# Hotel delivery robot

**Who needs it and why**
- Hotels want snacks, towels and parcels taken to guest rooms without sending staff.
- It is a self-driving indoor robot with a locked cabin in front, a touchscreen on top and a large advertising display behind.

**Volume**
- 1,000 a year.

**Size and load**
- Within 580 x 580 mm on the floor and 1,050 mm high; at most 65 kg empty.
- Carries 50 kg. Cabin at least 35 litres, opening at least 240 mm wide and 360 mm high.
- Two people can lift it empty by hand, with twice its weight allowed for jerks.

**Driving**
- At least 1 m/s on the level; laden, it stops from top speed within 0.6 m.
- Dry indoor floors, short ramps up to 10 degrees, sills of 10 mm.
- Stays put on a ramp without power. Staff can still push it away with a flat battery.
- 7 hours on a charge at an average of 100 W, from a 24 V supply.

**Guests**
- Door opens within 3 s and presses a hand with no more than 20 N.
- Goods stay locked in if power fails.
- A spilt drink of 0.8 litre stays in the cabin.
- Advertising picture at least 210 x 380 mm, upright; touchscreen at least 9 inches.
- Emergency stop at least 700 mm above the floor, halting wheels and door.

**Must mate with**
- Our charging dock: two sprung electrodes, 64 mm apart, 151 mm above the floor, projecting 30 mm, giving up to 8 A. They reach the robot from behind.

**Maker**
- We assemble and test in house, and have machining, sheet metal, welding and printing. Regular suppliers cover castings, forgings, mouldings, extrusions, rubber, springs, finishing, electronics and harnesses.

**Design reasoning**

## 105 kg on a ramp

Robot and load come to 55 + 50 = 105 kg, or 1,030 N. On 10 degrees the slope pulls with 1,030 x sin 10° = 179 N. On tyres of 172 mm that is 179 x 0.086 / 2 = 7.7 N m a wheel, or 8.6 N m with 2% rolling resistance.

For strength I let the whole weight bear on the two driven sides, 515 N each, and double it for bumps.

## Main choices

| Choice | Options | What settles it |
|---|---|---|
| Ground contact | rigid; sprung drive wheels; rockers | Rigid, the tyres hang 14 mm clear at a ramp's foot. Springs set for 350 N laden take 350 of 540 N empty and leave the casters too light. Rockers share in proportion. |
| Drive | in-line gearmotors; hub motors | Between a 180 mm battery and the tyre's flank lie 77 mm, too short for gearmotor, brake and mount. |
| Door | hinged; turning about the body's axis | A hinged panel sweeps nearly 290 mm into the corridor. |
| Frame | welded; plates on posts | Plates also carry the equipment, and need no machining after welding. |

## Keeping six wheels down

Each rocker has a drive wheel 85 mm behind its pivot and a caster ahead; two more casters stand at the rear. At a ramp's foot the rocker tilts 10 degrees. Its pivot rises 85 x tan 10° = 15 mm, which tilts the 265 mm from rear caster to pivot by 3.2 degrees. The difference is 6.8, so rubber buffers stop the rocker at 7.

Driving forward, the caster touches 62 mm ahead of the pivot, so the tyre takes 62/147 = 42% of the pivot's load. Over the whole robot I estimate 35%, about 360 N laden. Climbing 10 degrees then needs a friction of 179/360 = 0.5. A pivot nearer the wheels would improve grip, but would bring the forward tipping line back.

The tyre stands 65 mm outboard of the rocker and the caster 61 mm inboard, so their twists largely cancel. The skirt's foot, 26 mm up, clears a ramp that rises 105 x tan 10° = 19 mm under its overhang.

## Motor, axle and brake in one wheel

The bought motors give 7 N m continuously and 18 N m at peak: enough for short ramps, not for long ones. At 133 rpm they reach 1.2 m/s.

Two 6003 bearings lie evenly about the tyre's middle. Reversing puts 55% of the pivot's load on the tyre, 560 N with bumps. At the carrier the axle sees 560 x 52.3 mm over a section modulus of about 300 mm³: 98 MPa. A sideways skid at a friction of 0.7 adds 390 N x 86 mm, or 112 MPa; C45 yields at over 300. The flats begin with a sharp step just there: its notch effect and fatigue must still be worked out, and the step given the radius they ask for.

A spring-applied brake of 12 N m holds each wheel, 12/7.7 = 1.56 times the need. A hand lever behind the front skirt opens both by Bowden cables.

## A door inside the round body

A curved panel spanning 94 degrees turns 90 degrees between shell and liner on two arms. A worm gearmotor drives it through a clutch that slips at 2.5 N m, or 2.5/0.192 = 13 N at the edge. A sprung bolt locks it; a solenoid draws the bolt only for opening. The right upright stands 45 mm behind the axis, clear of the open arm.

The spill tray has a rim of 40 mm, since one of 14 mm would keep only about 0.1 litre on a 10 degree ramp. Facing down, its 38 mm of depth run out after 38 / tan 10° = 216 mm: the rounded front holds 9,500 mm² x 32 mm and the rest 269 x 28 x 161 / 2 mm³, together 0.9 litre. The door leans inward, so the rim stays within 207 mm of the axis, 3 mm clear of the door.

## Waist and handholds

The lidar looks out of a 28 mm slot at the waist. The plate above it and the lid inside it are black, against glare. The body floor above takes 490 N in its middle: over 235 mm between pillar rows, counting 240 mm of width, 490 x 235 / 4 / 1,613 mm³ = 18 MPa.

People lift by two ears. Tabs of the top plate reach into them, so the ears' screws carry no lift. A hand may put all its 540 N on one tab, at worst at the tip: 540 x 25 mm / 83 mm³ = 163 MPa, well under the yield of 6061-T6.

## Pieces at 1,000 robots a year

| Pieces | Material | Process and what it asks |
|---|---|---|
| Skirts, hatch, shoulders, shells, ears, frame, door, liner | ABS | injection moulded; even walls of 3 or 3.5 mm, draft, lugs along the draw |
| Top cover; contact block | PC-ABS; PC-ABS V0 | injection moulded |
| Diffusers, tail lamp cover; spill tray | PC; PP | injection moulded |
| Lenses, light bars, microphone window | acrylic | laser cut |
| Chassis, display and motor plates, caster arms, axle caps | steel S235 | laser cut flat |
| Deck, waist lid, body floor, top plate | aluminium 6061 | laser cut flat |
| Cabin floor; charging contacts | stainless 304; brass | laser cut |
| Brackets, guard, battery stops, door arms | steel S235 | laser cut, bent |
| Carriers, pivot blocks | aluminium 6061 | milled; bores reamed |
| Uprights; lower hub | aluminium 6061 | sawn; turned |
| Pillars; pivot post; axles | free-cutting steel; stainless 303; C45 | turned; axles also milled and ground |
| Drums, motor covers | aluminium A356 | gravity die cast, seats turned in one chucking |
| Tyres | natural rubber | compression moulded |
| Two circuit boards | FR4 | etched, populated |

## Supply and leads

Bought units include motors, brakes, casters, bearings, battery, driver, computers, screens and sensors. The 24 V, 32 Ah battery has a 30 A fuse on the pack. Its eight cells, each about 27 x 148 x 94 mm, stand in a row 216 mm long, within the pack's 180 x 230 x 105 mm. The dock charges it through a fuse and a diode, so the contacts are dead off the dock.

The stop button's two contacts act separately: one drops the wheel supply and brakes, the other the door's drive.

Motor cables leave through the 9 mm bore of the axles and rise in slack loops, so the rockers can swing. One flat trunk climbs between liner and display, through a 68 x 20 mm grommet.

## Building it and opening it

1. Build each rocker with motor, brake and pivot, and lower it into the chassis.
2. Add pillars, battery, deck, base electronics and lidar.
3. Hang skirts and hatch; add waist lid and shoulder.
4. Mount body floor, uprights, display, lower door arm, cabin floor, liner and tray.
5. Fit the head with the door drive, then door, boards, shells and top cover.

For service, the shoulder halves slide off level and bare the base electronics. With the rear half off, the hatch lifts out, and the battery slides through once its rear stop is unscrewed.

## Against the brief

| Target | Verdict |
|---|---|
| Size, mass | Met: 510 x 520 x 930 mm, 55 kg |
| 50 kg load | Static strength met at the sections worked here; the axle's fatigue to be worked out, whole frame to be tested |
| Cabin, opening | Met: 40 litres; 387 mm high above the tray's rim, 266 mm clear past the open door's edge |
| Speed | Met: 1.2 m/s |
| Stop in 0.6 m | To be tested; estimate 0.45 m |
| 10 degree ramp | Torque met for short climbs only; motor heat to be tested |
| 10 mm sill | To be tested; estimated to need a friction of 0.7 |
| Holding unpowered, pushing away | Brake torque and release met; grip missed on dry polished ramps, to be tested on others |
| 7 hours | Met when new: 25.6 V x 32 Ah x 0.9 / 100 W = 7.4 h to the 10% cut-off, where 30 Ah would give 6.9 h. Missed once the pack has lost over 5% of its capacity; how soon that comes must still be checked, and the pack enlarged to allow for it |
| Door | Met: 2.1 s with the bolt, 13 N, locked unpowered |
| Spill | Met: 0.9 litre, even standing on a 10 degree ramp |
| Screens | Met: 240 x 432 mm; 10.1 inches |
| Lifting | Tabs hold by calculation; the ears' ABS grips still to be worked out; ears, plates and posts to be tested |
| Dock | Met: contacts on the electrodes' centres, 22 mm inside the skirt where 30 mm reach |
| Emergency stop | Met: 858 mm high |

The rockers cost grip. Facing downhill on 10 degrees, holding needs an estimated friction of 0.65, so polished or wet ramps are out. From full speed down such a ramp it would need about 1.9 m to stop with good grip, and far more without, so the controller must take ramps at 0.5 m/s. For dry polished ramps more of the weight must rest on the braked tyres, so the front casters must stand further ahead of the pivots. Grip on ramps and sills must then be tested.

The narrow base costs stability. Empty, it starts to rock forward at about 60 N at the top and topples sideways at about 93 N; both are estimates to be tested. It needs a wider stance and, though that takes weight off the tyres again, pivots further forward; whether 580 mm leave the casters room for both must be worked out first. It also needs ballast on the chassis. Tipping tests must settle how much of the 10 kg still allowed it takes; it makes lifting and climbing harder. A laden collision at 1.2 m/s carries 76 J, which a 10 mm bumper can't absorb, so the sensors must prevent it. A safety-rated scanner low in the front skirt must therefore drop wheel supply and brakes itself, since the lidar at the waist looks over somebody lying on the floor; the skirt must make room for it.

None of this is in the model that follows yet. I won't release the robot without all of it.

design.py (build123d, millimetres) builds the pieces and their assembly, and ends with product, the parts list, where each made piece names the folder of its shop programs. Its other words: bodies: what moves as one, the first standing still; joins: how the copies of a body hold; joints: a tree, each at 0 in the pose drawn; stops: copies that meet at the end of a range; couples: gears, screws, belts and cables; rolls: how it runs on the floor; cables: drawn only; order: each copy with the way it comes from, and how far; show: about six seconds of the product at work; along: threaded on before the wire is fixed; carries: the load of its use; yearly: how many are made in a year; spec: the ratings, loads, sizes and flows of such a product; drives: what moves each axis; tools: tool points with their payload. Part 1 of 4:

FILE: design.py
"""Hotel delivery robot. It travels toward +y, with the door in front and the large display behind."""

import functools
import math

from build123d import *


CUT, KEEP = Mode.SUBTRACT, Mode.INTERSECT
SIDES = (-1, 1)  # left, right
UP, DOWN, AHEAD, ASTERN, LEFT, RIGHT = (0, 0, 1), (0, 0, -1), (0, 1, 0), (0, -1, 0), (-1, 0, 0), (1, 0, 0)
WALL, SHELL_WALL, DRAFT, SEAM = 3, 3.5, 1, 0.5  # ABS mouldings
LIGHT, THIN, MEDIUM, PLATE, THICK, HEAVY = 1.52, 1.9, 3.04, 4.76, 6.35, 9.53  # stock sheet
CLEAR = {3: 3.4, 3.5: 3.9, 4: 4.5, 6: 6.6}  # clearance holes, ISO 273 medium
PITCH = {3: 0.5, 4: 0.7, 6: 1, 8: 1, 12: 1, 16: 1, 22: 1}  # ISO metric; from 8 on, the fine threads of switches and the solenoid
TAPPING_D, TAPPING_L, TAPPING_PILOT, TAPPING_BOSS = 3.5, 13, 2.8, 7.4
PLUG_D = 9  # plugged holes that a screw and its driver pass
DOWEL, DOWEL_GRIP, DOWEL_SLIP = (4, 12), 0.02, 4.1  # ISO 2338


def mirrored(*points):
    """Each point on the left and on the right."""
    return [(side * x, y) for x, y in points for side in SIDES]


def grid(centre, across, along):
    """The four corners of a hole pattern."""
    return [(centre[0] + i * across / 2, centre[1] + k * along / 2) for k in SIDES for i in SIDES]


def ring(radius, count, start=0):
    return [(radius * math.cos(a), radius * math.sin(a)) for a in (math.radians(start + k * 360 / count) for k in range(count))]


# Levels of the frame
CHASSIS_Z, PILLAR_L = 100, 115
CHASSIS_TOP = CHASSIS_Z + THICK
DECK_Z = CHASSIS_TOP + PILLAR_L
DECK_TOP = DECK_Z + PLATE
FLOOR_Z = DECK_TOP + PILLAR_L
FLOOR_TOP = FLOOR_Z + THICK
HEAD_Z = 838
HEAD_TOP = HEAD_Z + PLATE

# Skirt
BASE_R, SKIRT_Z, SKIRT_TOP, SKIRT_TOP_R = 255, 26, 240, 253
BAND_Z, BAND_H, BAND_DEPTH = 39, 12, 2
MOUTH_W, MOUTH_H, MOUTH_Z = 132, 27, 151
MOUTH_BACK, MOUTH_SCREW_X = -228, 78
SONAR_D, SONAR_L, SONAR_GRIP, REAR_SONARS = 16, 22, 14, [(0, 118)]  # x, z
FRONT_SONARS = mirrored((80, 185), (165, 185))  # x, z
SWITCH_Z, SWITCH_D, SWITCH_BEZEL, SWITCH_FACE = 76, 22, 27, -254.2
SKIRT_SCREWS, LUG_W, LUG_T, LUG_DRAFT = mirrored((35, 235), (196, 128)), 20, 3, 0.6
DEPTH_WINDOW, DEPTH_Z = (96, 34), 164
FREEWHEEL_WINDOW, FREEWHEEL_Z = (96, 24), 124  # to the lever that frees the wheels
BUMPER_Z, BUMPER_H, BUMPER_T, BUMPER_ARC = 60, 24, 10, 130
HATCH_HALF, HATCH_Z, HATCH_R = 145, 105, 25
HATCH_SCREWS, TONGUE_R, TONGUE_DROP, TONGUE_ARC = mirrored((60, -229.5)), (248.2, 251.2), 4, 50

# Shoulder, with the lidar's slot
SHOULDER_ARC = [(SKIRT_TOP_R, SKIRT_TOP + SEAM), (247.5, 295), (238, 338)]  # radius, z
SHOULDER_TOP, SLOT_END = SHOULDER_ARC[-1][1], -84
SHOULDER_STANDOFF, SHOULDER_INNER_R, PLATEAU_INNER_R, LID_R = 80, 203, 212, 226
LID_Z = DECK_TOP + SHOULDER_STANDOFF
SLOT_Z = LID_Z + LIGHT + WALL
SHOULDER_SCREWS = mirrored((151, 151), (205, -62))

# Body: z, radius of the round front, depth of the back, fullness of the back (2 is round)
TORSO = [(330, 239, 239, 2.0), (405, 224, 226, 2.25), (480, 214, 220, 2.7), (555, 208, 217, 3.1), (630, 204, 216, 3.45),
         (705, 203, 216, 3.75), (780, 204, 217, 4.0), (855, 206, 219, 4.2), (930, 209, 222, 4.4)]
SHELL_Z = SHOULDER_TOP + SEAM
TOP_SEAM = [(-260, 921), (-200, 921), (-125, 916), (260, 860)]  # y, z
OPENING_HALF, OPENING_Z = (144, 134), (395, 808)  # at the sill, where the tray passes level, and at the lintel
SHELL_LUGS, SHELL_FOOT = [(190, 25), (190, -88), (45, 186)], (186, 120)  # x, y of the right shell's screws
SHELL_PINS, FORK_Z, FORK_FLARE, LUG_HOLE, FOOT_FLOAT = [(40, 219), (40, -219)], FLOOR_TOP + 3.5, 12, 5, 0.8
VENT_W, EAR_VENTS, EAR_VENT_Z, BROW_VENTS, BROW_VENT_Z = 3, (-62, -56, -50, 10, 16, 22), (850, 872), (106, 112, 118, 124, 130, 136), (850, 868)  # y, z
STOP_ANGLE, STOP_R, STOP_Z, STOP_LEAN, STOP_SEAT = 33, 205.7, 858, 2, 22  # on the brow, right of the door's middle
FACE_CAMERA_Z, FACE_CAMERA_HOLE = HEAD_TOP + 12, 13

# Ears: distance from the middle, half width, bottom, top, radius of the upper corners
EAR_Y, EAR_LAND = -20, 66  # its front edge ends in a land
EAR = [(195, 78, 764, 911, 34), (218, 47, 765, 871, 25), (241, 31, 766, 831, 18)]
EAR_WALL, EAR_ARCH, EAR_LENS, EAR_BAR_T = 3, (225, 778, 822), (40, 22, 2), 5  # arch: its outer side, bottom, top
EAR_SEAT, EAR_SCREWS, EAR_WIRE = 204.5, [(EAR_Y - 18, 851), (EAR_Y + 18, 851)], (EAR_Y, 866)
# The robot is lifted by its ears, and hangs on two tabs of the top plate that reach through the shell into each; the screws only keep the ear on.
LIFT_TABS, LIFT_TAB_W, LIFT_X, LIFT_GAP = [EAR_Y + side * 21 for side in SIDES], 22, 224, 0.2
EAR_GRIP_Z, EAR_WEB, EAR_CELLS, EAR_CELL_PITCH, EAR_CHANNEL = 823, 1.8, 5, 11, 18  # the cells under each tab, and the way for wire and light between them

# Light strips: y, z of the middle line; tail lamp
STRIP = [(-5, 676), (-70, 672), (-130, 659), (-170, 642), (-203, 628)]
STRIP_H, STRIP_PROUD, STRIP_WALL, STRIP_WIRE = 22, 4, 2, STRIP[3]
TAIL = [(42, 341), (31, 388), (0, 406)]  # half width, z
TAIL_PROUD, TAIL_WINDOW = 2.6, (24, 356, 384)

# Display and its frame
PICTURE, PICTURE_Z = (240, 432), 665
FRAME_HALF, FRAME_Z, FRAME_R, FRAME_FACE, FRAME_DEPTH = 141, (414, 920), 20, -228, 56
GLASS_T, PANEL_T, VESA = 2, 25, 100  # VESA MIS-D 100
FRAME_SCREWS = mirrored((118, 430), (118, 903))  # x, z

# Top cover
CROWN_Z, CROWN_R, CROWN_SLOPE, SLOPE_Y = 930, 3600, 6, (-45, 125)
CROWN_REAR, CROWN_FRONT = (-235, 929), (215, 882)
COVER_PLAN = (208.5, 224, 4.3)
TOUCH, TOUCH_Y, TOUCH_SUNK = (226, 146, 7), 42, 1.8
MIC, MIC_Y, MIC_Z = (165, 36, 2), -92, 927
COVER_SCREWS, COVER_RESTS, COVER_STANDOFF = mirrored((62, MIC_Y)), mirrored((85, 60)), 55
WELL, WELL_Y, WELL_STANDOFF, BUTTON_PITCH, BUTTON_D, BUTTON_DEPTH = (128, 44), 156, 45, 84, 16, 20
WELL_Z, WELL_SCREWS = HEAD_TOP + WELL_STANDOFF + WALL, mirrored((24, WELL_Y + 12))
BUTTONS, DRAIN_W = mirrored((BUTTON_PITCH / 2, WELL_Y)), 24  # power and release

# Door and cabin
DOOR_INSET, DOOR_HALF_ANGLE, DOOR_SWING, DOOR_Z = 8, 47, 90, (360, 829)
ARM_W, ARM_T, ARM_TAB, ARM_SCREW_X, ARM_SCREW_RISE, DOOR_SEAT_T = 40, MEDIUM, 18, 11, 12, 3
CABIN_STANDOFF = 30
CABIN_Z = FLOOR_TOP + CABIN_STANDOFF
CABIN_TOP = CABIN_Z + MEDIUM
LOWER_ARM_Z, UPPER_ARM_Z = FLOOR_TOP + 12, HEAD_Z - 12
LOWER_REACH, UPPER_REACH = 212, 190
DOOR_SEATS = [(LOWER_REACH, LOWER_ARM_Z + ARM_SCREW_RISE), (UPPER_REACH, UPPER_ARM_Z + ARM_T - ARM_SCREW_RISE)]  # y, z
LINER_HALF, LINER_BACK, LINER_R, LINER_TOP, LINER_DRAFT, LINER_FLANGE = 146, -168, 90, 821, 0.6, 18
LINER_SCREWS = [(-156, 112), (-156, -75), (156, -75)]  # into standoffs
CABIN_RESTS = [(-45, 180), *mirrored((50, -178))]
LINER_TIE = (156, 112)  # into the cabin floor only: the door's arm passes below
CABIN_R, TRAY_R, TRAY_H, TRAY_WALL, TRAY_GAP, TRAY_DRAFT = 206, 207, 40, 2, 2.5, 5
TRAY_STUDS, TRAY_DIMPLE = mirrored((90, -60)), (9, 2.6)  # screw heads on the cabin floor, and the hollows that fit over them
BRUSH, BRUSH_ARC = [(224.2, 385), (222.9, 392)], 40.5  # radius and z of its back, on the shell

# Charging contacts
CONTACT, CONTACT_X, CONTACT_PITCH, MOUTH_FLANGE, TERMINAL_WINDOW = (54, 14), 32, 30, 3, 12
TERMINALS, TERMINAL, SPRING_WASHER = mirrored((CONTACT_X, MOUTH_Z)), (4.3, 9, 1.2), (4.3, 9, 1)
CONTACT_TAPS = {3: mirrored((CONTACT_PITCH / 2, 0)), 4: [(0, 0)]}  # M3 hold it; M4 clamps the lead's terminal straight onto the brass
CONTACT_SCREWS = mirrored(*[(CONTACT_X + k * CONTACT_PITCH / 2, MOUTH_Z) for k in SIDES])

# Hub motors. Along their own z, outward from the tyre's middle.
TRACK, TYRE_D, TYRE_W = 380, 172, 45
AXLE_Z = TYRE_D / 2
STATOR_D, STATOR_L, STATOR_SEAT, STATOR_FLAT, TEETH, COIL_END = 110, 28, 20, 8.8, 27, 19
MAGNET_D, MAGNET_L, MAGNETS = 123, 30, 30
DRUM_D, DRUM_MOUTH, DRUM_FLOOR, DRUM_END, COVER_T, HUB_D = 140, -23.5, 23, 27, 4, 46
WHEEL_BEARING, BEARING_GAP = (17, 22.8, 35, 10), 13  # 6003: bore, inner ring, outside, width
SEAT_GRIP, JOURNAL_PLAY = 0.02, 0.01  # N7 seats, since the outer rings turn; the inner rings stand still and slide on, g6
COVER_BOLTS = ring(65.75, 6)
WAVE_WASHER = (17.2, 22.5, 0.8)  # as fitted, 1.5 free: it takes up 0.3 of scatter either way between the bearings
AXLE_NECK = BEARING_GAP - WAVE_WASHER[2]
ENCODER_RING, ENCODER_GAP, ENCODER_STANDOFF, ENCODER_SCREWS = (44, 56, 3), 0.5, 12, mirrored((13, -19))  # the ring turns on the cover's hub; its reader stands on the stator's web
READER_H, HALL_SLOTS = 4.2, (-3, 0, 3)  # three slots are 240 electrical degrees
BRAKE_D, BRAKE_FLANGE, BRAKE_PILOT, BRAKE_HUB, BRAKE_SCREWS, DISC_SCREWS = 94, (72, 4), 28, 26, mirrored((13, 33)), ring(32, 3, 90)
BRAKE_LEVER, LEVER_HINGE, LEVER_EYE, LEVER_SWING = (8, 42, 3), (41, -35), 78, 16  # its hinge: height above the axle, z
STUB_D, STUB_FLATS, AXLE_BORE, AXLE_END = 16, 13, 9, -78.5
COLLAR_Z, LEAD_SLOT, LEAD_Z = 3, (8, 14), -5.5  # the cable leaves the axle through a slot in its collar
WEB_Z, WEB_T = COLLAR_Z + 1, 4
ENCODER_Z = WEB_Z - ENCODER_STANDOFF
ENCODER_SEAT = ENCODER_Z - READER_H - ENCODER_GAP - ENCODER_RING[2]

# Rockers and casters. Each carrier rocks on the chassis, with a drive wheel at its rear and a caster at its front; the rear casters are on the chassis.
CARRIER_X, CARRIER_T, CARRIER_TAIL, CARRIER_TOP, LEG_W, CAP_BOLTS = 125, 25.4, -56, 143, 42, grid((0, 0), 13, 28)
AXLE_SHOULDER, TOE = CARRIER_X + CARRIER_T / 2 - TRACK / 2, 0.3 - STUB_FLATS / 2
PIVOT_Y, PIVOT_Z, PIVOT_PIN, ROCK = 85, 128, (12, 50), 7
PIVOT_PIN_D = PIVOT_PIN[0] - 0.02  # f7: it runs in the pressed bushes, and slides into the block's H7
BUSH, BUSH_FLANGE, BUSH_PLAY, BUSH_GRIP, END_PLAY = (14, 10), (20, 1), 0.05, 0.04, 0.4  # the bushes are s7 in H7
BLOCK, BLOCK_Y, BLOCK_ROOF, BLOCK_THREAD = (50.8, 42, 50.3), PIVOT_Y - 9, 149, 11.5
FORK_W = CARRIER_T + 2 * BUSH_FLANGE[1] + END_PLAY
CHEEK_X = (BLOCK[0] + FORK_W) / 4
BLOCK_BOLTS, BLOCK_DOWELS = grid((0, BLOCK_Y), 2 * CHEEK_X, 30), mirrored((CHEEK_X, BLOCK_Y))
BUFFER, BUFFER_TIP, BUFFER_Y = (20, 8), 16.8, (-45, 119)
ROCKERS = mirrored((CARRIER_X, 0))
REAR_CASTERS, FRONT_CASTERS, CASTER_D, CASTER_TRAIL, CASTER_PITCH, CASTER_PLATE, CASTER_SIZE = mirrored((95, -160)), mirrored((64, 167)), 75, 20, 45, 3.5, 60
CASTERS, (NOSE_X, NOSE_Y) = [*REAR_CASTERS, *FRONT_CASTERS], FRONT_CASTERS[1]
CASTER_HOLES, NOSE_L, NOSE_BOLTS = grid((0, 0), CASTER_PITCH, CASTER_PITCH), 56, grid((0, NOSE_Y), 13, 40)

# Frame
CHASSIS_R, DECK_R, FLOOR_R, HEAD_R = 244, 242, 230, 199
PILLAR_D, UPRIGHT = 15.875, 19.05
END_THREAD, CAP_THREAD, M4_THREAD, PIVOT_THREAD, M3_THREAD = 13, 12, 10, 7, 7  # depths of blind threads
BASE_PILLARS, WAIST_PILLARS = mirrored((175, 125), (175, -125)), mirrored((135, 100), (110, -135))
UPRIGHTS = [(-160, 55), (160, -45), (-95, -180), (95, -180)]
TRUNK, TRUNK_Y = (64, 16), -179
TRUNK_CLAMPS, EARTH_SCREW = (585, 730), (-124, -40)
GROMMET_D = 24
LEAD_HOLE = (-142, -170)  # the base's leads rise here, beside the battery's way out
FUSE, FUSE_AT, FUSE_SEAT, FUSE_GRIP = (22, 14, 22), (-39, 75), 6, 0.05  # the main fuse's cartridge, in the battery's rear face
LEAD_CLAMPS, LEAD_CLAMP_Z = [(-104, -207), (-56, -207)], CHASSIS_Z - 7.5  # under the chassis, on the way to the main switch
CHASSIS_HOLES, DECK_HOLES = [LEAD_HOLE, (0, 152), *mirrored((104, -82))], [*mirrored((104, 0)), (0, 182), LEAD_HOLE]
DISPLAY_PLATE, DISPLAY_PLATE_Y = (256, 492), UPRIGHTS[-1][1] - UPRIGHT / 2
DISPLAY_PLATE_SCREWS = mirrored((UPRIGHTS[-1][0], 480), (UPRIGHTS[-1][0], 780))  # x, z
VESA_SCREWS = grid((0, PICTURE_Z), VESA, VESA)

# What the base holds
BATTERY, BATTERY_PAD, BATTERY_PLAY = (180, 230, 105), 2, 1
GUARD_Y, GUARD_W, GUARD_HALF, STOP_W, STOP_H = -12, 96, 108, 50, 30
GUARD_SCREWS, STOP_SCREWS = grid((0, GUARD_Y), 204, 76), grid((0, 0), 32, BATTERY[1] + 25)
DEPTH_TILT, DEPTH_FOOT, DEPTH_RISE, DEPTH_SCREWS, DEPTH_PITCH = -10, 203, 64, mirrored((20, 180)), 45  # it looks down, and sees the floor from 0.2 m ahead
FREEWHEEL, FREEWHEEL_Y, FREEWHEEL_LEVER, FREEWHEEL_PIVOT, FREEWHEEL_SWING = (60, 32, 12), 225, (13, 48, 10), (-20, 232), 90  # its lever: tail, arm, square
FREEWHEEL_SCREWS, FREEWHEEL_DRUM, FREEWHEEL_WIRE = mirrored((20, FREEWHEEL_Y - 6)), 6.5, 6  # the radius that winds the wires, and their height
DRIVER, DRIVER_AT = (150, 97, 31), (0, 55)
DRIVER_SCREWS = grid(DRIVER_AT, 138, 60)
CONVERTER, CONVERTER_AT = (74, 74, 32), (-188, 0)
CONVERTER_SCREWS = [(CONVERTER_AT[0], CONVERTER_AT[1] + k * 32) for k in SIDES]
LIDAR_D, LIDAR_Y, LIDAR_Z, LIDAR_HEAD = 76, 160, 290, 22
LIDAR_SCREWS, LIDAR_FEET = grid((0, 0), 43, 43), grid((0, LIDAR_Y), 112, 50)
BOARD_T, BOARD_STANDOFF, STANDOFF_D = 1.6, 12, 4.2
POWER_BOARD, POWER_AT, POWER_HOLES = (150, 70), (0, -85), grid((0, 0), 140, 60)
POWER_PLUGS = {"battery": (-58, -14), "drive": (56, 16), "converter": (-24, 10.5), "head": (-9, 10.5), "dock": (21, 9), "signal": (20, 28), "enable": (-6, 21), "frame": (-64, 14)}
TAIL_LAMP_SCREW = (0, -208)

# Door drive and what the head holds
DOOR_BEARING, DOOR_SEAT_GRIP, PIVOT_SHOULDER = (8, 12.5, 22, 7), 0.01, 3  # 608
LOWER_HUB, UPPER_HUB = (42, 24, 16.5), (32, 13, 11.5)  # outside, pilot, radius of the screws; the upper one is the slip clutch
CLUTCH_H, CLUTCH_COLLAR, DOOR_SHAFT, DOOR_FLAT, MOTOR_STANDOFF, SET_SCREW_L = 24, (22, 8), 8, 3, 15, 6
MOTOR_PLATE_Z = HEAD_TOP + MOTOR_STANDOFF
DOOR_MOTOR_SCREWS, DOOR_MOTOR_Z = grid((0, 0), 28, 40), MOTOR_PLATE_Z + THIN
BOLT_D, BOLT_FLAT, BOLT_STROKE, BOLT_TIP, BOLT_TOP, LOCK = 8, 3.2, 8, UPPER_ARM_Z, 20, (19, 38, 12)  # the solenoid: across, high, thread
LOCK_AT = (ARM_W / 2 + BOLT_FLAT + 0.5, 118)
MOTOR_PLATE, MOTOR_PLATE_SCREWS, MOTOR_WINDOW = (72, 60), grid((0, 0), 58, 40), (42, 52)  # motor and clutch lift out through the window
DOOR_STOP_D, DOOR_STOP_L, SWITCH_GAP, SWITCH_LAP = 10, 12, 1.5, 1
DOOR_SWITCHES = [(SWITCH_LAP - ARM_W / 2, 120), (80, SWITCH_LAP - ARM_W / 2)]  # over the arm's leading edge at each stop
DOOR_SWITCH_TIP = UPPER_ARM_Z + ARM_T + SWITCH_GAP - HEAD_Z
DOOR_STOPS = [(-(ARM_W + DOOR_STOP_D) / 2, 60), (60, -(ARM_W + DOOR_STOP_D) / 2)]
COMPUTER, COMPUTERS, COMPUTER_HOLES = (80, 100), mirrored((125, -72)), grid((0, 0), 70, 90)
CONTROL_BOARD, CONTROL_AT, CONTROL_HOLES = (110, 90), (0, -92), grid((0, 0), 100, 80)
CONTROL_PLUGS = {"supply": (-40.5, -38.5), "signal": (-26.5, -38), "can": (-10, -38), "sonar": (4, -38), "bumper": (17, -38), "underglow": (27.5, -38), "tail": (38, -38),
                 "door": (-33, 38), "switches": (-14, 38), "stop": (3, 38), "buttons": (20, 38), "fan": (35, 38), "left": (-48, -18), "host": (-48, 8), "right": (48, -18),
                 "brakes": (48, 0), "lock": (48, 17)}
SPEAKER_AT, FAN, FAN_HOLES, SINK_H = (-120, 110), (40, 10), grid((0, 0), 32, 32), 26
SPEAKER_SCREWS = [(SPEAKER_AT[0] + k * 29, SPEAKER_AT[1]) for k in SIDES]
FACE_CAMERA_Y, AERIALS = 184, mirrored((178, -4))
FACE_CAMERA_SCREWS = mirrored((17, FACE_CAMERA_Y))


def shifted(points, *centres):
    return [(cx + x, cy + y) for cx, cy in centres for x, y in points]


POWER_STANDOFFS = shifted(POWER_HOLES, POWER_AT)
HEAD_STANDOFFS = [*shifted(CONTROL_HOLES, CONTROL_AT), *shifted(COMPUTER_HOLES, *COMPUTERS)]

# Tapped holes of each plate, by thread
CHASSIS_TAPS = {6: shifted(CASTER_HOLES, *REAR_CASTERS), 4: [*SKIRT_SCREWS, *[(x, -y) for x, y in SKIRT_SCREWS], *GUARD_SCREWS, *STOP_SCREWS, *DEPTH_SCREWS, *LEAD_CLAMPS]}
CABIN_TAPS = {3: [LINER_TIE], 4: TRAY_STUDS}
ARM_TAPS = {6: shifted(CASTER_HOLES, (NOSE_X - CARRIER_X, 0))}
DECK_TAPS = {4: [*DRIVER_SCREWS, *CONVERTER_SCREWS, *LIDAR_FEET, *SHOULDER_SCREWS, *HATCH_SCREWS, EARTH_SCREW]}
FLOOR_TAPS = {4: [*LINER_SCREWS, *CABIN_RESTS], 3: [TAIL_LAMP_SCREW]}
HEAD_TAPS = {LOCK[2]: [LOCK_AT], 8: DOOR_SWITCHES, 4: [*mirrored(*SHELL_LUGS), *COVER_SCREWS, *COVER_RESTS, *WELL_SCREWS, *DOOR_STOPS, *MOTOR_PLATE_SCREWS, *AERIALS],
             3: [*SPEAKER_SCREWS, *FACE_CAMERA_SCREWS]}


# ---------------------------------------------------------------- features that many pieces share

def block(x0, x1, y0, y1, z0, z1, mode=Mode.ADD):
    with Locations(((x0 + x1) / 2, (y0 + y1) / 2, (z0 + z1) / 2)):
        Box(abs(x1 - x0), abs(y1 - y0), abs(z1 - z0), mode=mode)


def peg(d, start, end, draft=0, mode=Mode.ADD):
    """A round boss or hole, d across at its start, narrowing by the draft."""
    way, foot = Vector(end) - Vector(start), (Align.CENTER, Align.CENTER, Align.MIN)
    with Locations(Plane(start, z_dir=way)):
        if draft:
            Cone(d / 2, d / 2 - way.length * math.tan(math.radians(draft)), way.length, align=foot, mode=mode)
        else:
            Cylinder(d / 2, way.length, align=foot, mode=mode)


def holes(d, points, z0, z1, mode=CUT):
    with Locations(*[(x, y, (z0 + z1) / 2) for x, y in points]):
        Cylinder(d / 2, abs(z1 - z0), mode=mode)


def tap_drill_depth(d, length):
    """To the drill's point, under a thread of that length."""
    return round(length + 3 * PITCH[d] + 0.3 * d, 1)


def blind_thread(d, length, mouth, way):
    mouth, way, core = Vector(mouth), Vector(way), d - PITCH[d]
    peg(d, mouth, mouth + way * length, mode=CUT)
    peg(core, mouth, mouth + way * (tap_drill_depth(d, length) - 0.25 * core), mode=CUT)


def across_x(x):
    """Sketch plane with coordinates y, z; it faces +x."""
    return Plane.YZ.offset(x)


def across_y(y):
    """Sketch plane with coordinates x, z; it faces -y."""
    return Plane.XZ.offset(-y)


def level(z):
    return Plane.XY.offset(z)


def outline(plane, points):
    with BuildSketch(plane) as sketch:
        with BuildLine():
            Polyline(*points, close=True)
        make_face()
    return sketch.sketch


def pad(plane, width, height, radius, *centres):
    """Rounded rectangles; a radius of half the smaller side gives slots."""
    with BuildSketch(plane) as sketch:
        with Locations(*(centres or [(0, 0)])):
            if 2 * radius >= min(width, height):
                SlotOverall(max(width, height), min(width, height), rotation=90 * (height > width))
            else:
                RectangleRounded(width, height, radius)
    return sketch.sketch


def push(sketch, way, draft=0, mode=Mode.ADD):
    """Extrudes a sketch along a vector, narrowing by the draft."""
    way = Vector(way)
    faces = [face if face.normal_at().dot(way) > 0 else -face for face in sketch.faces()]
    extrude(faces, way.length, dir=way.normalized(), taper=draft, mode=mode)


def turned(profile, arc=360, mode=Mode.ADD):
    """Revolves radius, z points about z; an arc lies evenly about +y."""
    start = math.radians(90 - arc / 2)
    plane = Plane((0, 0, 0), x_dir=(math.cos(start), math.sin(start), 0), z_dir=(math.sin(start), -math.cos(start), 0))
    revolve(outline(plane, profile).faces(), Axis.Z, arc, mode=mode)


def sleeve(inner, outer, z0, z1, arc=360, mode=Mode.ADD):
    turned([(inner / 2, z0), (outer / 2, z0), (outer / 2, z1), (inner / 2, z1)], arc, mode)


def slope(degrees):
    return math.tan(math.radians(degrees))


def tongue(spot, way, reach):
    """It comes from a wall, against way, and ends 8 past the spot; it has its named thickness where the plate ends."""
    spot, way, grow = Vector(spot), Vector(way), 2 * (reach - 5) * slope(LUG_DRAFT)
    push(pad(Plane(spot + way * reach, x_dir=way.cross(Vector(UP)), z_dir=way), LUG_W + grow, LUG_T + grow, 1), way * -(reach + 8), LUG_DRAFT)


def lug(screw, way, reach):
    """A tongue that is slotted for its screw."""
    screw, way = Vector(screw), Vector(way)
    tongue(screw, way, reach)
    push(pad(Plane(screw - way * 7 + Vector(0, 0, LUG_T), x_dir=way.cross(Vector(UP))), CLEAR[4], 20, 3), (0, 0, -2 * LUG_T), mode=CUT)


def other_hand(piece):
    with BuildPart() as twin:
        add(mirror(piece, Plane.YZ, mode=Mode.PRIVATE))
    return twin.part


def plan(z, radius, depth, fullness):
    """The body's outline at one height: a half circle in front, a fuller curve behind."""
    points = []
    for c, s in ring(1, 48, 180):
        reach = radius if s >= 0 else (abs(c / radius) ** fullness + abs(s / depth) ** fullness) ** (-1 / fullness)
        points.append(Vector(reach * c, reach * s, z))
    return Wire([Edge.make_spline(points, periodic=True, parameters=list(range(49)))])


@functools.cache
def torso(inset=0):
    """The body's skin as a solid, or that skin moved in by inset."""
    return Solid.make_loft([plan(z, radius - inset, depth - inset, fullness) for z, radius, depth, fullness in TORSO])


@functools.cache
def drum_of_torso(inset):
    """The round front of the body, carried all the way round: the door turns on this surface."""
    with BuildPart() as body:
        with BuildSketch(Plane.XZ):
            with BuildLine():
                flank = Spline(*[(radius - inset, z) for z, radius, _, _ in TORSO])
                Polyline(flank @ 0, (0, TORSO[0][0]), (0, TORSO[-1][0]), flank @ 1)
            make_face()
        revolve(axis=Axis.Z)
    return body.part


# ---------------------------------------------------------------- skirts and shoulder

def skirt_radius(z):
    return BASE_R - (BASE_R - SKIRT_TOP_R) * (z - BAND_Z - BAND_H) / (SKIRT_TOP - BAND_Z - BAND_H)


def sonar_face(x, z):
    return math.sqrt(skirt_radius(z) ** 2 - (abs(x) + SONAR_D / 2) ** 2)


@functools.cache
def skirt_body(inset):
    """The skirt's skin as a solid: rounded foot, groove for the dark band, and a spigot that enters the shoulder."""
    lead, step, top = inset * 0.8, SKIRT_TOP_R - WALL - SEAM, SKIRT_TOP + 5
    low, high, past = BAND_Z - lead, BAND_Z + BAND_H + lead, 60 * bool(inset)
    skin = [(BASE_R - 3, SKIRT_Z - past), (BASE_R - 3, SKIRT_Z), (BASE_R - 0.5, SKIRT_Z + 5), (BASE_R, low - 0.4 - inset / 2), (BASE_R - BAND_DEPTH, low),
            (BASE_R - BAND_DEPTH, high), (BASE_R, high + 0.4 + inset / 2), (SKIRT_TOP_R, SKIRT_TOP - 1.6 * inset), (step, SKIRT_TOP - 0.6 * inset), (step, top + past)]
    with BuildPart() as body:
        turned([(0, SKIRT_Z - past), *[(r - inset, z) for r, z in skin[not inset:]], (0, top + past)])
    return body.part


def sonar_bores(way, sonars):
    """They narrow outward, so that each sensor's rubber sleeve wedges in."""
    with BuildPart() as bores:
        for x, z in sonars:
            peg(SONAR_D + 0.1, (x, way * (sonar_face(x, z) - SONAR_GRIP - 1), z), (x, way * 300, z), 0.6)
    return bores.part


def sonar_tubes(way, sonars):
    for x, z in sonars:
        face = sonar_face(x, z)
        peg(SONAR_D + 5.5, (x, way * (face + 20), z), (x, way * (face - SONAR_GRIP), z), DRAFT)


def skirt_half(way, sonars=()):
    """What both skirts share; way is 1 in front and -1 behind."""
    with BuildPart() as inside:
        for x, y in SKIRT_SCREWS:  # lugs under the chassis plate
            lug((x, way * y, CHASSIS_Z - LUG_T / 2), (0, way, 0), BASE_R - y)
        sonar_tubes(way, sonars)
        add(skirt_body(WALL / 2), mode=KEEP)
    with BuildPart() as skirt:
        add(skirt_body(0))
        add(skirt_body(WALL), mode=CUT)
        block(-300, 300, way * SEAM / 2, -way * 300, 0, 300, CUT)
        add(inside.part)
        if sonars:
            add(sonar_bores(way, sonars), mode=CUT)
    return skirt.part


def make_front_skirt():
    with BuildPart() as skirt:
        add(skirt_half(1, FRONT_SONARS))
        for window, z in ((DEPTH_WINDOW, DEPTH_Z), (FREEWHEEL_WINDOW, FREEWHEEL_Z)):
            push(pad(across_y(235), *window, 8, (0, z)), (0, 30, 0), mode=CUT)
        peg(6, (0, 240, BUMPER_Z + BUMPER_H / 2), (0, 260, BUMPER_Z + BUMPER_H / 2), mode=CUT)  # bumper's lead
    return skirt.part


def hatch_opening(inset, mode):
    push(pad(across_y(-150), 2 * (HATCH_HALF - inset), 400, HATCH_R - inset, (0, HATCH_Z + inset + 200)), (0, -150, 0), mode=mode)


def make_rear_skirt():
    with BuildPart() as skirt:
        add(skirt_half(-1))
        hatch_opening(0, CUT)
        peg(SWITCH_BEZEL + 9, (0, SWITCH_FACE + 1, SWITCH_Z), (0, SWITCH_FACE + 3.5, SWITCH_Z))
        peg(SWITCH_BEZEL + 1, (0, SWITCH_FACE, SWITCH_Z), (0, -260, SWITCH_Z), mode=CUT)
        peg(SWITCH_D + 0.3, (0, -240, SWITCH_Z), (0, -260, SWITCH_Z), mode=CUT)
    return skirt.part


def make_battery_hatch():
    """Its foot stands between skirt and chassis, its lugs lie on the deck, and the shoulder closes over its spigot."""
    (inner, outer), edge = TONGUE_R, HATCH_Z + SEAM
    with BuildPart() as foot:
        turned([(inner, HATCH_Z - TONGUE_DROP), (outer - 0.6, HATCH_Z - TONGUE_DROP), (outer, HATCH_Z - 3), (outer, edge), (outer + 1, edge), (outer + 1, edge + 4), (inner, edge + 0.5)], TONGUE_ARC)
    with BuildPart() as inside:
        for x, y in HATCH_SCREWS:
            lug((x, y, DECK_TOP + LUG_T / 2), ASTERN, BASE_R + y)
        sonar_tubes(-1, REAR_SONARS)
        add(skirt_body(WALL / 2), mode=KEEP)
    with BuildPart() as hatch:
        add(skirt_body(0))
        add(skirt_body(WALL), mode=CUT)
        hatch_opening(SEAM, KEEP)
        add(foot.part, rotation=(0, 0, 180))
        add(inside.part)
        add(sonar_bores(-1, REAR_SONARS), mode=CUT)
        push(pad(across_y(-235), MOUTH_W + SEAM, MOUTH_H + SEAM, 4, (0, MOUTH_Z)), (0, -30, 0), mode=CUT)
        for x, z in mirrored((MOUTH_SCREW_X, MOUTH_Z)):
            peg(TAPPING_BOSS + 0.4, (x, -239.9, z), (x, MOUTH_BACK, z), DRAFT)
            peg(TAPPING_PILOT, (x, MOUTH_BACK, z), (x, MOUTH_BACK - 10.5, z), 0.5, CUT)
    return hatch.part


def make_contact_block():
    """The black mouth that the dock's two electrodes enter."""
    with BuildPart() as mouth:
        push(pad(across_y(MOUTH_BACK), MOUTH_W, MOUTH_H, 4, (0, MOUTH_Z)), (0, -30, 0), 0.5)
        add(skirt_body(0.3), mode=KEEP)
        push(pad(across_y(MOUTH_BACK - 32), MOUTH_W - 3.6, MOUTH_H - 3.6, 2.2, (0, MOUTH_Z)), (0, 32, 0), 0.5, CUT)
        push(pad(across_y(MOUTH_BACK), 2 * MOUTH_SCREW_X + 14, MOUTH_H + 3, 5, (0, MOUTH_Z)), (0, MOUTH_FLANGE, 0))
        for d, points in ((CLEAR[TAPPING_D], mirrored((MOUTH_SCREW_X, MOUTH_Z))), (CLEAR[3], CONTACT_SCREWS), (TERMINAL_WINDOW, TERMINALS)):
            for x, z in points:
                peg(d, (x, MOUTH_BACK - 1, z), (x, MOUTH_BACK + 4, z), mode=CUT)
    return mouth.part


@functools.cache
def shoulder_body(inset):
    (low_r, low), _, (top_r, top) = SHOULDER_ARC
    with BuildPart() as body:
        with BuildSketch(Plane.XZ):
            with BuildLine():
                ThreePointArc(*[(r - inset, z) for r, z in SHOULDER_ARC])
                Polyline((low_r - inset, low), (0, low), (0, top), (top_r - inset, top))
            make_face()
        revolve(axis=Axis.Z)
        end, floor = SLOT_END - inset, SLOT_Z - inset
        slot = [(300, floor), (end + 3, floor), (end + 0.5, floor + 2.5), (end - 1, top - inset), (-300, top - inset), (-300, 400), (300, 400)]
        push(outline(across_x(-300), slot), (600, 0, 0), mode=CUT)
    return body.part


def shoulder_half(way):
    """Each half slides off level from under the body, and bares the fuses, boards and lidar on the deck."""
    with BuildPart() as shoulder:
        add(shoulder_body(0))
        add(shoulder_body(WALL), mode=CUT)
        block(-300, 300, way * SEAM / 2, -way * 300, 200, 400, CUT)  # in line with the skirts' seam
        holes(2 * SHOULDER_INNER_R, [(0, 0)], LID_Z, SHOULDER_TOP + 1)
        holes(2 * PLATEAU_INNER_R, [(0, 0)], SHOULDER_TOP - WALL - 1, SHOULDER_TOP + 1)  # clears the uprights' screws
        holes(CLEAR[4], [(x, y) for x, y in SHOULDER_SCREWS if way * y > 0], LID_Z, SLOT_Z + 1)
    return shoulder.part


def make_front_shoulder():
    return shoulder_half(1)


def make_rear_shoulder():
    return shoulder_half(-1)


# ---------------------------------------------------------------- body shells and what they carry

def above_seam(lift=0):
    """All that lies above the joint between the shells and the top cover."""
    with BuildPart() as above:
        push(outline(across_x(-300), [*[(y, z + lift) for y, z in TOP_SEAM], (TOP_SEAM[-1][0], 1000), (TOP_SEAM[0][0], 1000)]), (600, 0, 0))
    return above.part


@functools.cache
def shell_openings():
    """The door's opening, the room of the display frame, and the notches for tail lamp and face camera; they widen toward the seam."""
    (sill, lintel), lean = OPENING_Z, slope(DRAFT)
    with BuildPart() as openings:
        with BuildSketch(across_y(400)) as door:
            Polygon((-10, sill - 10 * lean - 2), *zip(OPENING_HALF, OPENING_Z), (-10, lintel + 10 * lean + 2), align=None)
            fillet(door.vertices().sort_by(Axis.X)[-2:], 15)
        extrude(amount=300)
        with BuildSketch(across_y(-100)) as display:
            Polygon((-10, FRAME_Z[0] - 2.6), (FRAME_HALF + 1.2, FRAME_Z[0] - 1.2), (FRAME_HALF + 1.2, 1000), (-10, 1000), align=None)
            fillet(display.vertices().group_by(Axis.X)[-1].sort_by(Axis.Y)[0], FRAME_R + 1)
        extrude(amount=300)
        width, low, high = TAIL_WINDOW
        push(pad(across_y(-200), width, high - low, width / 2, (0, (low + high) / 2)), (0, -200, 0))
        peg(FACE_CAMERA_HOLE, (0, 180, FACE_CAMERA_Z), (0, 400, FACE_CAMERA_Z))
    return openings.part


def shell_fork(x, y):
    """It slides onto a pin in the body floor and keeps the seam's end in line; the pin leaves it free in height."""
    tongue((x, y, FORK_Z), RIGHT, 66)
    half, mouth = DOWEL[0] / 2 + 0.2, DOWEL[0] / 2 + 0.2 + 12 * slope(FORK_FLARE)
    push(outline(level(FORK_Z - 5), [(x - 12, y - mouth), (x, y - half), (x + 4, y - half + 0.1), (x + 4, y + half - 0.1), (x, y + half), (x - 12, y + mouth)]), (0, 0, 10), mode=CUT)


@functools.cache
def shell_moulding():
    """Drawn for the right hand."""
    foot_x, foot_y = SHELL_FOOT
    foot_z = FLOOR_Z + THICK / 2
    with BuildPart() as inside:
        for x, y in SHELL_LUGS:
            tongue((x, y, HEAD_TOP + LUG_T / 2), RIGHT, 25 if x > y else 60)
        for x, y in SHELL_PINS:
            shell_fork(x, y)
        peg(11.6, (215, foot_y, foot_z), (foot_x, foot_y, foot_z), DRAFT)
        for y, z in EAR_SCREWS:
            peg(11, (215, y, z), (EAR_SEAT - WALL, y, z))
        add(torso(SHELL_WALL / 2), mode=KEEP)
    with BuildPart() as shell:
        add(torso())
        block(SEAM / 2, 300, -300, 300, SHELL_Z, 926, KEEP)
        add(torso(SHELL_WALL), mode=CUT)
        add(above_seam(), mode=CUT)
        add(shell_openings(), mode=CUT)
        add(inside.part)
        peg(8.2, (215, foot_y, foot_z), (foot_x + WALL, foot_y, foot_z), DRAFT, CUT)
        push(pad(across_x(foot_x - 1), CLEAR[3], 3 + 2 * FOOT_FLOAT + 0.4, CLEAR[3], (foot_y, foot_z)), (5, 0, 0), mode=CUT)
        for y, z in EAR_SCREWS:  # under the ear
            peg(TAPPING_BOSS + 2, (215, y, z), (EAR_SEAT, y, z), mode=CUT)
            peg(CLEAR[TAPPING_D], (215, y, z), (195, y, z), mode=CUT)
        push(pad(across_x(195), LIFT_TAB_W + 2, PLATE + 1.2, 1, *[(y, HEAD_Z + PLATE / 2) for y in LIFT_TABS]), (20, 0, 0), mode=CUT)  # for the top plate's tabs
        for y, z in (EAR_WIRE, STRIP_WIRE):
            peg(8, (160, y, z), (215, y, z), mode=CUT)
        for slots, (low, high), start in ((EAR_VENTS, EAR_VENT_Z, 195), (BROW_VENTS, BROW_VENT_Z, 140)):  # for the head's air and sound
            push(pad(across_x(start), VENT_W, high - low, VENT_W, *[(y, (low + high) / 2) for y in slots]), (215 - start, 0, 0), mode=CUT)
    return shell.part


STOP_WAY = Vector(*ring(1, 1, 90 - STOP_ANGLE)[0], 0)
STOP_PLANE = Plane(STOP_WAY * STOP_R + Vector(0, 0, STOP_Z), x_dir=STOP_WAY.cross(Vector(UP)), z_dir=STOP_WAY - Vector(0, 0, slope(STOP_LEAN)))  # the button's seat


def on_stop_axis(height):
    return STOP_PLANE.origin + STOP_PLANE.z_dir * height


@functools.cache
def right_shell_moulding():
    with BuildPart() as shell:
        add(shell_moulding())
        peg(STOP_SEAT, on_stop_axis(0), on_stop_axis(3), mode=CUT)  # flats for the stop button and its nut
        peg(STOP_SEAT + 1, on_stop_axis(-SHELL_WALL), on_stop_axis(-2))
    return shell.part


def make_right_shell():
    with BuildPart() as shell:
        add(right_shell_moulding())
        holes(LUG_HOLE, SHELL_LUGS, HEAD_TOP - 1, HEAD_TOP + LUG_T + 1)
        peg(BUTTON_D + 0.5, on_stop_axis(1), on_stop_axis(-SHELL_WALL - 1), mode=CUT)
    return shell.part


def make_left_shell():
    with BuildPart() as shell:
        add(other_hand(shell_moulding()))
        holes(LUG_HOLE, [(-x, y) for x, y in SHELL_LUGS], HEAD_TOP - 1, HEAD_TOP + LUG_T + 1)
    return shell.part


def ear_section(x, half, low, high, radius, inset):
    with BuildSketch(across_x(x)) as section:
        with Locations((EAR_Y, (low + high) / 2)):
            Rectangle(2 * half, high - low)
        fillet(section.vertices().group_by(Axis.Y)[0], 9 - inset)
        fillet(section.vertices().group_by(Axis.Y)[-1], radius - inset)
    return section.sketch.face()


@functools.cache
def ear_body(inset):
    walls = [(0, 1.7, 2), (0, 1.4, 2), (1, 0.6, 0.26)]  # how far each row moves in along x, y and from above, for an even wall
    with BuildPart() as body:
        loft([ear_section(x - inset * i, half - inset * j, low + inset, high - inset * k, r, inset) for (x, half, low, high, r), (i, j, k) in zip(EAR, walls)])
        fillet(body.faces().sort_by(Axis.X)[-1].edges(), 5 - inset)
    return body.part


EAR_BROW = Plane((EAR[1][0] + 3, EAR_Y, EAR[1][3] - 3 * (EAR[0][3] - EAR[1][3]) / (EAR[1][0] - EAR[0][0])), x_dir=(0, 1, 0), z_dir=(EAR[0][3] - EAR[1][3], 0, EAR[1][0] - EAR[0][0]))
EAR_SOLE = Plane((EAR[1][0], EAR_Y, EAR[1][2]), x_dir=(0, 1, 0), z_dir=(EAR[1][2] - EAR[0][2], 0, EAR[0][0] - EAR[1][0]))


def ear_notches():
    """The finger opening through both sides, and the way for the light to the bar below; both are open to the rim."""
    outer, low, high = EAR_ARCH
    with BuildPart() as notches:
        with BuildSketch(across_y(EAR_Y + 200)) as arch:
            Polygon((180, low - 2.5), (outer, low), (outer, high), (180, high + 2.5), align=None)
            fillet(arch.vertices().group_by(Axis.X)[-1], 6)
        extrude(amount=400)
        push(outline(level(700), [(180, EAR_Y - 16), (228, EAR_Y - 13), (228, EAR_Y + 13), (180, EAR_Y + 16)]), (0, 0, 71))
    return notches.part


def ear_bosses():
    with BuildPart() as bosses:
        for y, z in EAR_SCREWS:
            peg(TAPPING_BOSS - 0.2, (240, y, z), (EAR_SEAT, y, z), 0.5)
            peg(TAPPING_PILOT, (EAR_SEAT, y, z), (EAR_SEAT + 22, y, z), 0.5, CUT)
        add(ear_body(EAR_WALL / 2), mode=KEEP)
    return bosses.part


def ear_grips():
    """A row of cells under each tab: the fingers lift on its floor, and its roof bears on the tab."""
    root, rim, lean = EAR[-1][0] - EAR_WALL, EAR[0][0], slope(0.5)
    top, width = HEAD_Z - LIFT_GAP + (root - LIFT_X) * lean, EAR_CELLS * EAR_CELL_PITCH + EAR_WEB
    height, middle, grow = top - EAR_GRIP_Z, (top + EAR_GRIP_Z) / 2, 2 * (root - rim) * lean
    with BuildPart() as grips:
        for y in [EAR_Y + side * (EAR_CHANNEL + width) / 2 for side in SIDES]:
            push(pad(across_x(root + 2), width, height + 4 * lean, 1.5, (y, middle)), (rim - root - 2, 0, 0), 0.5)
            cells = [(y + (k - (EAR_CELLS - 1) / 2) * EAR_CELL_PITCH, middle) for k in range(EAR_CELLS)]
            push(pad(across_x(rim - 1), EAR_CELL_PITCH - EAR_WEB + grow, height - 2 * EAR_WEB + grow, 1, *cells), (root - rim + 4, 0, 0), 0.5, CUT)
        add(ear_body(EAR_WALL / 2), mode=KEEP)
    return grips.part


@functools.cache
def make_right_ear():
    with BuildPart() as ear:
        add(ear_body(0))
        add(ear_body(EAR_WALL), mode=CUT)
        add(ear_grips())
        add(torso(-0.3), mode=CUT)
        add(ear_notches(), mode=CUT)
        block(150, 250, EAR_Y + EAR_LAND, 100, 700, 950, CUT)
        add(ear_bosses())
        peg(9, (212, EAR_Y, EAR_BROW.origin.Z), (240, EAR_Y, EAR_BROW.origin.Z), mode=CUT)  # under the lens
    return ear.part


def make_ear_lens():
    length, width, thick = EAR_LENS
    with BuildPart() as lens:
        push(pad(level(0), width, length, width), (0, 0, thick))
    return lens.part


def make_ear_bar():
    """The light guide under each ear; y points away from the body."""
    with BuildPart() as bar:
        with BuildSketch() as shape:
            Polygon((-57, -12), (57, -12), (31, 19), (-31, 19), align=None)
            fillet(shape.vertices(), 3)
        extrude(amount=EAR_BAR_T)
    return bar.part


def make_left_ear():
    return other_hand(make_right_ear())


def strip_course(x, height):
    with BuildSketch(across_x(x)) as course:
        with BuildLine():
            upper = Spline(*[(y, z + height / 2) for y, z in STRIP])
            lower = Spline(*[(y, z - height / 2) for y, z in STRIP])
            Line(upper @ 0, lower @ 0)
            Line(upper @ 1, lower @ 1)
        make_face()
    return course.sketch


def strip_band(height, short, gap=0):
    """The light strip's course seen from the side, carried across the right flank with draft."""
    inner, outer, taper = FRAME_HALF + 2 + gap, 215, 1.5
    with BuildPart() as band:
        loft([strip_course(inner, height + taper), strip_course(outer, height - taper / 3)], ruled=True)
        if short:
            block(100, 250, STRIP[0][0] - short, -250, 600, 750, KEEP)
    return band.part


def on_skin(region, low, high):
    """What lies in region between two heights above the body's skin."""
    with BuildPart() as layer:
        add(region)
        add(torso(-high), mode=KEEP)
        if low is not None:
            add(torso(-low), mode=CUT)
    return layer.part


@functools.cache
def make_right_diffuser():
    channel = on_skin(strip_band(STRIP_H - 6, 3, -1), None, STRIP_PROUD - STRIP_WALL)  # for the LED strip
    with BuildPart() as diffuser:
        add(on_skin(strip_band(STRIP_H, 0), 0.1, STRIP_PROUD))
        add(channel, mode=CUT)
    return diffuser.part


def make_left_diffuser():
    return other_hand(make_right_diffuser())


def make_tail_cover():
    (foot, low), (hip, middle), (_, high) = TAIL
    with BuildPart() as shape:
        with BuildSketch(across_y(-200)) as dome:
            with BuildLine():
                Polyline((-hip, middle), (-foot, low), (foot, low), (hip, middle))
                ThreePointArc((hip, middle), (0, high), (-hip, middle))
            make_face()
            fillet(dome.vertices().group_by(Axis.Y)[0], 3)
        extrude(amount=60)
    return on_skin(shape.part, 0.1, TAIL_PROUD)

@functools.cache
def frame_body(inset):
    """The display frame's skin as a solid; it grows toward the body by its draft."""
    half, (low, high), grow = FRAME_HALF - inset, FRAME_Z, (FRAME_DEPTH - inset) * slope(0.75)
    with BuildPart() as body:
        with BuildSketch(across_y(FRAME_FACE + FRAME_DEPTH)) as rim:
            with Locations((0, (low + high) / 2)):
                Rectangle(2 * (half + grow), high - low + 2 * (grow - inset))
            fillet(rim.vertices().group_by(Axis.Y)[0], FRAME_R + grow - inset)
            fillet(rim.vertices().group_by(Axis.Y)[-1], 5 - inset)
        extrude(amount=FRAME_DEPTH - inset, taper=0.75)
        fillet(body.faces().sort_by(Axis.Y)[0].edges(), 3.6 - inset)
    return body.part


def frame_notch():
    """Room for the rear uprights and the harness, inside the shells."""
    with BuildPart() as notch:
        push(outline(level(300), [(-110, DISPLAY_PLATE_Y - 3), (110, DISPLAY_PLATE_Y - 3), (114, -150), (-114, -150)]), (0, 0, FRAME_Z[0] + 6 - 300))
    return notch.part


def make_display_frame():
    with BuildPart() as frame:
        add(frame_body(0))
        add(frame_body(WALL), mode=CUT)
        push(pad(across_y(FRAME_FACE + 5), *PICTURE, 1.5, (0, PICTURE_Z)), (0, -10, 0), mode=CUT)
        add(frame_notch(), mode=CUT)
        for x, z in FRAME_SCREWS:  # bosses, cored to the wall
            peg(TAPPING_BOSS + 0.2, (x, FRAME_FACE + 2, z), (x, DISPLAY_PLATE_Y - THIN, z), 0.5)
            peg(TAPPING_PILOT, (x, DISPLAY_PLATE_Y - THIN, z), (x, FRAME_FACE + 6, z), 0.5, CUT)
    return frame.part


# ---------------------------------------------------------------- top cover

def crown(y):
    return CROWN_Z - max(y - SLOPE_Y[0], 0) * slope(CROWN_SLOPE)


TOUCH_PLANE = Plane((0, TOUCH_Y, crown(TOUCH_Y) - TOUCH_SUNK), x_dir=(1, 0, 0), z_dir=(0, slope(CROWN_SLOPE), 1))
COVER_SEAT = HEAD_TOP + COVER_STANDOFF


@functools.cache
def cover_body(inset):
    """The top cover's skin as a solid: the body's outline under a roof that falls toward the door."""
    radius, depth, fullness = COVER_PLAN
    level_y, (knee, brow), low, high = MIC_Y - 30, SLOPE_Y, 850, 940
    lean = (high - low) * slope(DRAFT)
    with BuildPart() as body:
        with BuildSketch(across_x(0)):
            with BuildLine():
                start, end = (level_y, CROWN_Z - inset), (brow, crown(brow) - inset)
                rear = TangentArc(start, (CROWN_REAR[0], CROWN_REAR[1] - inset), tangent=(-1, 0))
                FilletPolyline(start, (knee, CROWN_Z - inset), end, radius=150)
                front = TangentArc(end, (CROWN_FRONT[0], CROWN_FRONT[1] - 1.2 * inset), tangent=(1, -slope(CROWN_SLOPE)))
                Polyline(rear @ 1, (CROWN_REAR[0], low + 2), (CROWN_FRONT[0], low + 2), front @ 1)
            make_face()
        roof = revolve(axis=(camber := Axis((0, 0, CROWN_Z - CROWN_R), (0, 1, 0))), revolution_arc=8, mode=Mode.PRIVATE)
        add(roof.rotate(camber, -4))
        add(Solid.make_loft([plan(low, radius - inset, depth - inset, fullness), plan(high, radius - inset - lean, depth - inset - lean, fullness)], ruled=True), mode=KEEP)
        if not inset:
            wall = max(body.faces().filter_by(GeomType.BSPLINE), key=lambda face: face.area)
            fillet([edge for edge in wall.edges() if edge.bounding_box().min.Z > low + 10], 2.5)
    return body.part


def cover_recesses(grow, mode):
    """Pockets for touchscreen and microphone window, two screw cups and two feet; grown, they are their own walls."""
    width, length, thick = TOUCH
    top = -0.6 if grow else 3
    push(pad(TOUCH_PLANE.offset(top), width + 2.6 + 2 * grow, length + 3.6 + 2 * grow, 6 + grow), TOUCH_PLANE.z_dir * -(top + thick + grow), 7, mode)
    push(pad(level(MIC_Z + MIC[2] + top), MIC[0] + SEAM + 2 * grow, MIC[1] + SEAM + 2 * grow, 40, (0, MIC_Y)), (0, 0, -(top + MIC[2] + grow)), 0, mode)
    for x, y in [*COVER_SCREWS, *COVER_RESTS]:
        peg(11 + 2 * grow, (x, y, crown(y) - 2.6), (x, y, COVER_SEAT + WALL - grow), 1.5, mode)


def button_well(grow, mode):
    """A gutter leads from its floor out over the brow."""
    push(pad(level(915), WELL[0] + 2 + 2 * grow, WELL[1] + 2 + 2 * grow, 40, (0, WELL_Y)), (0, 0, WELL_Z - grow - 915), 2, mode)
    push(pad(level(915), DRAIN_W + 2 * grow, 50, 3, (0, WELL_Y + 35)), (0, 0, WELL_Z - grow - 915), 2, mode)


def make_top_cover():
    with BuildPart() as well:
        button_well(WALL, Mode.ADD)
        add(cover_body(WALL / 2), mode=KEEP)
    with BuildPart() as cover:
        add(cover_body(0))
        add(above_seam(SEAM), mode=KEEP)
        add(cover_body(WALL), mode=CUT)
        add(well.part)
        cover_recesses(WALL, Mode.ADD)
        cover_recesses(0, CUT)
        button_well(0, CUT)
        holes(BUTTON_D + 0.3, BUTTONS, WELL_Z - 5, WELL_Z + 1)
        holes(CLEAR[4], COVER_SCREWS, COVER_SEAT - 1, COVER_SEAT + 5)
        holes(CLEAR[4], WELL_SCREWS, WELL_Z - 5, WELL_Z + 1)
        push(pad(level(900), 100, 90, 10, (0, TOUCH_Y)), (0, 0, 40), mode=CUT)  # behind the touchscreen
        holes(30, [(0, MIC_Y)], 915, 935)  # microphones
    return cover.part


# ---------------------------------------------------------------- door and cabin

def door_sector():
    with BuildPart() as sector:
        reach = 300 * slope(DOOR_HALF_ANGLE)
        push(outline(level(DOOR_Z[0]), [(0, 0), (reach, 300), (-reach, 300)]), (0, 0, DOOR_Z[1] - DOOR_Z[0]))
    return sector.part


def make_door():
    with BuildPart() as bosses:
        for y, z in DOOR_SEATS:
            for side in SIDES:
                peg(14, (side * ARM_SCREW_X, y + 18, z), (side * ARM_SCREW_X, y, z), DRAFT)
        add(drum_of_torso(DOOR_INSET + WALL / 2), mode=KEEP)
    with BuildPart() as door:
        add(drum_of_torso(DOOR_INSET))
        add(drum_of_torso(DOOR_INSET + WALL), mode=CUT)
        add(door_sector(), mode=KEEP)
        add(bosses.part)
        for y, z in DOOR_SEATS:
            for side in SIDES:
                peg(9, (side * ARM_SCREW_X, y + 20, z), (side * ARM_SCREW_X, y + DOOR_SEAT_T, z), DRAFT, CUT)
                peg(CLEAR[3], (side * ARM_SCREW_X, y - 1, z), (side * ARM_SCREW_X, y + 5, z), mode=CUT)
    return door.part


def liner_plan(z, inset):
    with BuildSketch(level(z)) as shape:
        Polygon((inset - LINER_HALF, 260), (inset - LINER_HALF, LINER_BACK + inset), (LINER_HALF - inset, LINER_BACK + inset), (LINER_HALF - inset, 260), align=None)
        fillet(shape.vertices().group_by(Axis.Y)[0], LINER_R - inset)
    return shape.sketch


def cabin_plan(z):
    """The outline of the liner's flange and of the cabin floor, notched for the uprights and the harness."""
    with BuildSketch() as shape:
        add(liner_plan(0, -LINER_FLANGE))
        Circle(CABIN_R, mode=KEEP)
        for x, y in UPRIGHTS:
            with Locations((x + math.copysign(8, x) * (y > LINER_BACK), y - 8 * (y < LINER_BACK))):
                RectangleRounded(UPRIGHT + 19, UPRIGHT + 19, 3, mode=CUT)
        with Locations((0, LINER_BACK - 21)):
            RectangleRounded(TRUNK[0] + 8, 40, 3, mode=CUT)
    return Pos(0, 0, z) * shape.sketch


@functools.cache
def liner_body(inset):
    with BuildPart() as body:
        push(liner_plan(CABIN_TOP, inset), (0, 0, LINER_TOP - inset - CABIN_TOP), LINER_DRAFT)
        fillet(body.faces().sort_by(Axis.Z)[-1].edges().filter_by(lambda edge: edge.center().Y < 200), 12 - inset)
    return body.part


LINER_FRONT = [(CABIN_R + 1, CABIN_TOP - 1), (CABIN_R + 0.5, CABIN_TOP + 5), (199, 480), (188, 630), (184, LINER_TOP + 1)]  # radius, z: 3 or more inside the door


def liner_front():
    """What is trimmed from the liner's open side to clear the door."""
    with BuildPart() as trim:
        turned([*LINER_FRONT, (400, LINER_FRONT[-1][1]), (400, LINER_FRONT[0][1])], 140)
    return trim.part


VESA_PORTS = [Plane((x, LINER_BACK + SHELL_WALL + (z - CABIN_TOP) * slope(LINER_DRAFT), z), x_dir=RIGHT, z_dir=(0, 1, -slope(LINER_DRAFT))) for x, z in VESA_SCREWS]


@functools.cache
def liner_moulding():
    with BuildPart() as liner:
        add(liner_body(0))
        push(cabin_plan(CABIN_TOP), (0, 0, WALL))
        add(liner_body(SHELL_WALL), mode=CUT)
        add(liner_front(), mode=CUT)
        holes(CLEAR[4], LINER_SCREWS, CABIN_TOP - 1, CABIN_TOP + WALL + 1)
        holes(CLEAR[3], [LINER_TIE], CABIN_TOP - 1, CABIN_TOP + WALL + 1)
        holes(PLUG_D, ring(UPPER_HUB[2], 3, 90), LINER_TOP - 5, LINER_TOP + 1)  # to the upper hub's screws
    return liner.part


def make_liner():
    with BuildPart() as liner:
        add(liner_moulding())
        for port in VESA_PORTS:  # to the display's screws
            peg(PLUG_D, port.origin + port.z_dir, port.origin - port.z_dir * 5, mode=CUT)
    return liner.part


def tray_plan(z, inset):
    with BuildSketch() as shape:
        add(liner_plan(0, SHELL_WALL + TRAY_GAP + inset))
        Circle(TRAY_R - inset, mode=KEEP)
        fillet(shape.vertices().filter_by(lambda corner: corner.Y > 100 and abs(corner.X) > 100), 10 - inset)
    return Pos(0, 0, z) * shape.sketch


@functools.cache
def tray_body(inset):
    with BuildPart() as body:
        push(tray_plan(CABIN_TOP + TRAY_H, inset), (0, 0, inset - TRAY_H), TRAY_DRAFT)
        fillet(body.faces().sort_by(Axis.Z)[0].edges(), 4.5 - inset)
        for x, y in TRAY_STUDS:
            peg(TRAY_DIMPLE[0] + 2 * inset, (x, y, CABIN_TOP), (x, y, CABIN_TOP + TRAY_DIMPLE[1] + inset), TRAY_DRAFT, CUT)
    return body.part


def make_spill_tray():
    """It holds 0.9 litre on a 10 degree ramp, reaches to 3 from the door, and lifts out level over the sill; two screw heads keep it in place."""
    with BuildPart() as tray:
        add(tray_body(0))
        add(tray_body(TRAY_WALL), mode=CUT)
    return tray.part


# ---------------------------------------------------------------- small flat pieces of the skin

def make_microphone_window():
    length, width, thick = MIC
    with BuildPart() as window:
        push(pad(level(0), length, width, width), (0, 0, thick))
        holes(2, ring(10, 6), 0, thick)
        holes(PLUG_D, shifted(COVER_SCREWS, (0, -MIC_Y)), 0, thick)  # to the top cover's screws
    return window.part


def make_charging_contact():
    with BuildPart() as contact:
        push(pad(level(0), *CONTACT, 3), (0, 0, PLATE))
        tapped(CONTACT_TAPS, 0, PLATE)
    return contact.part
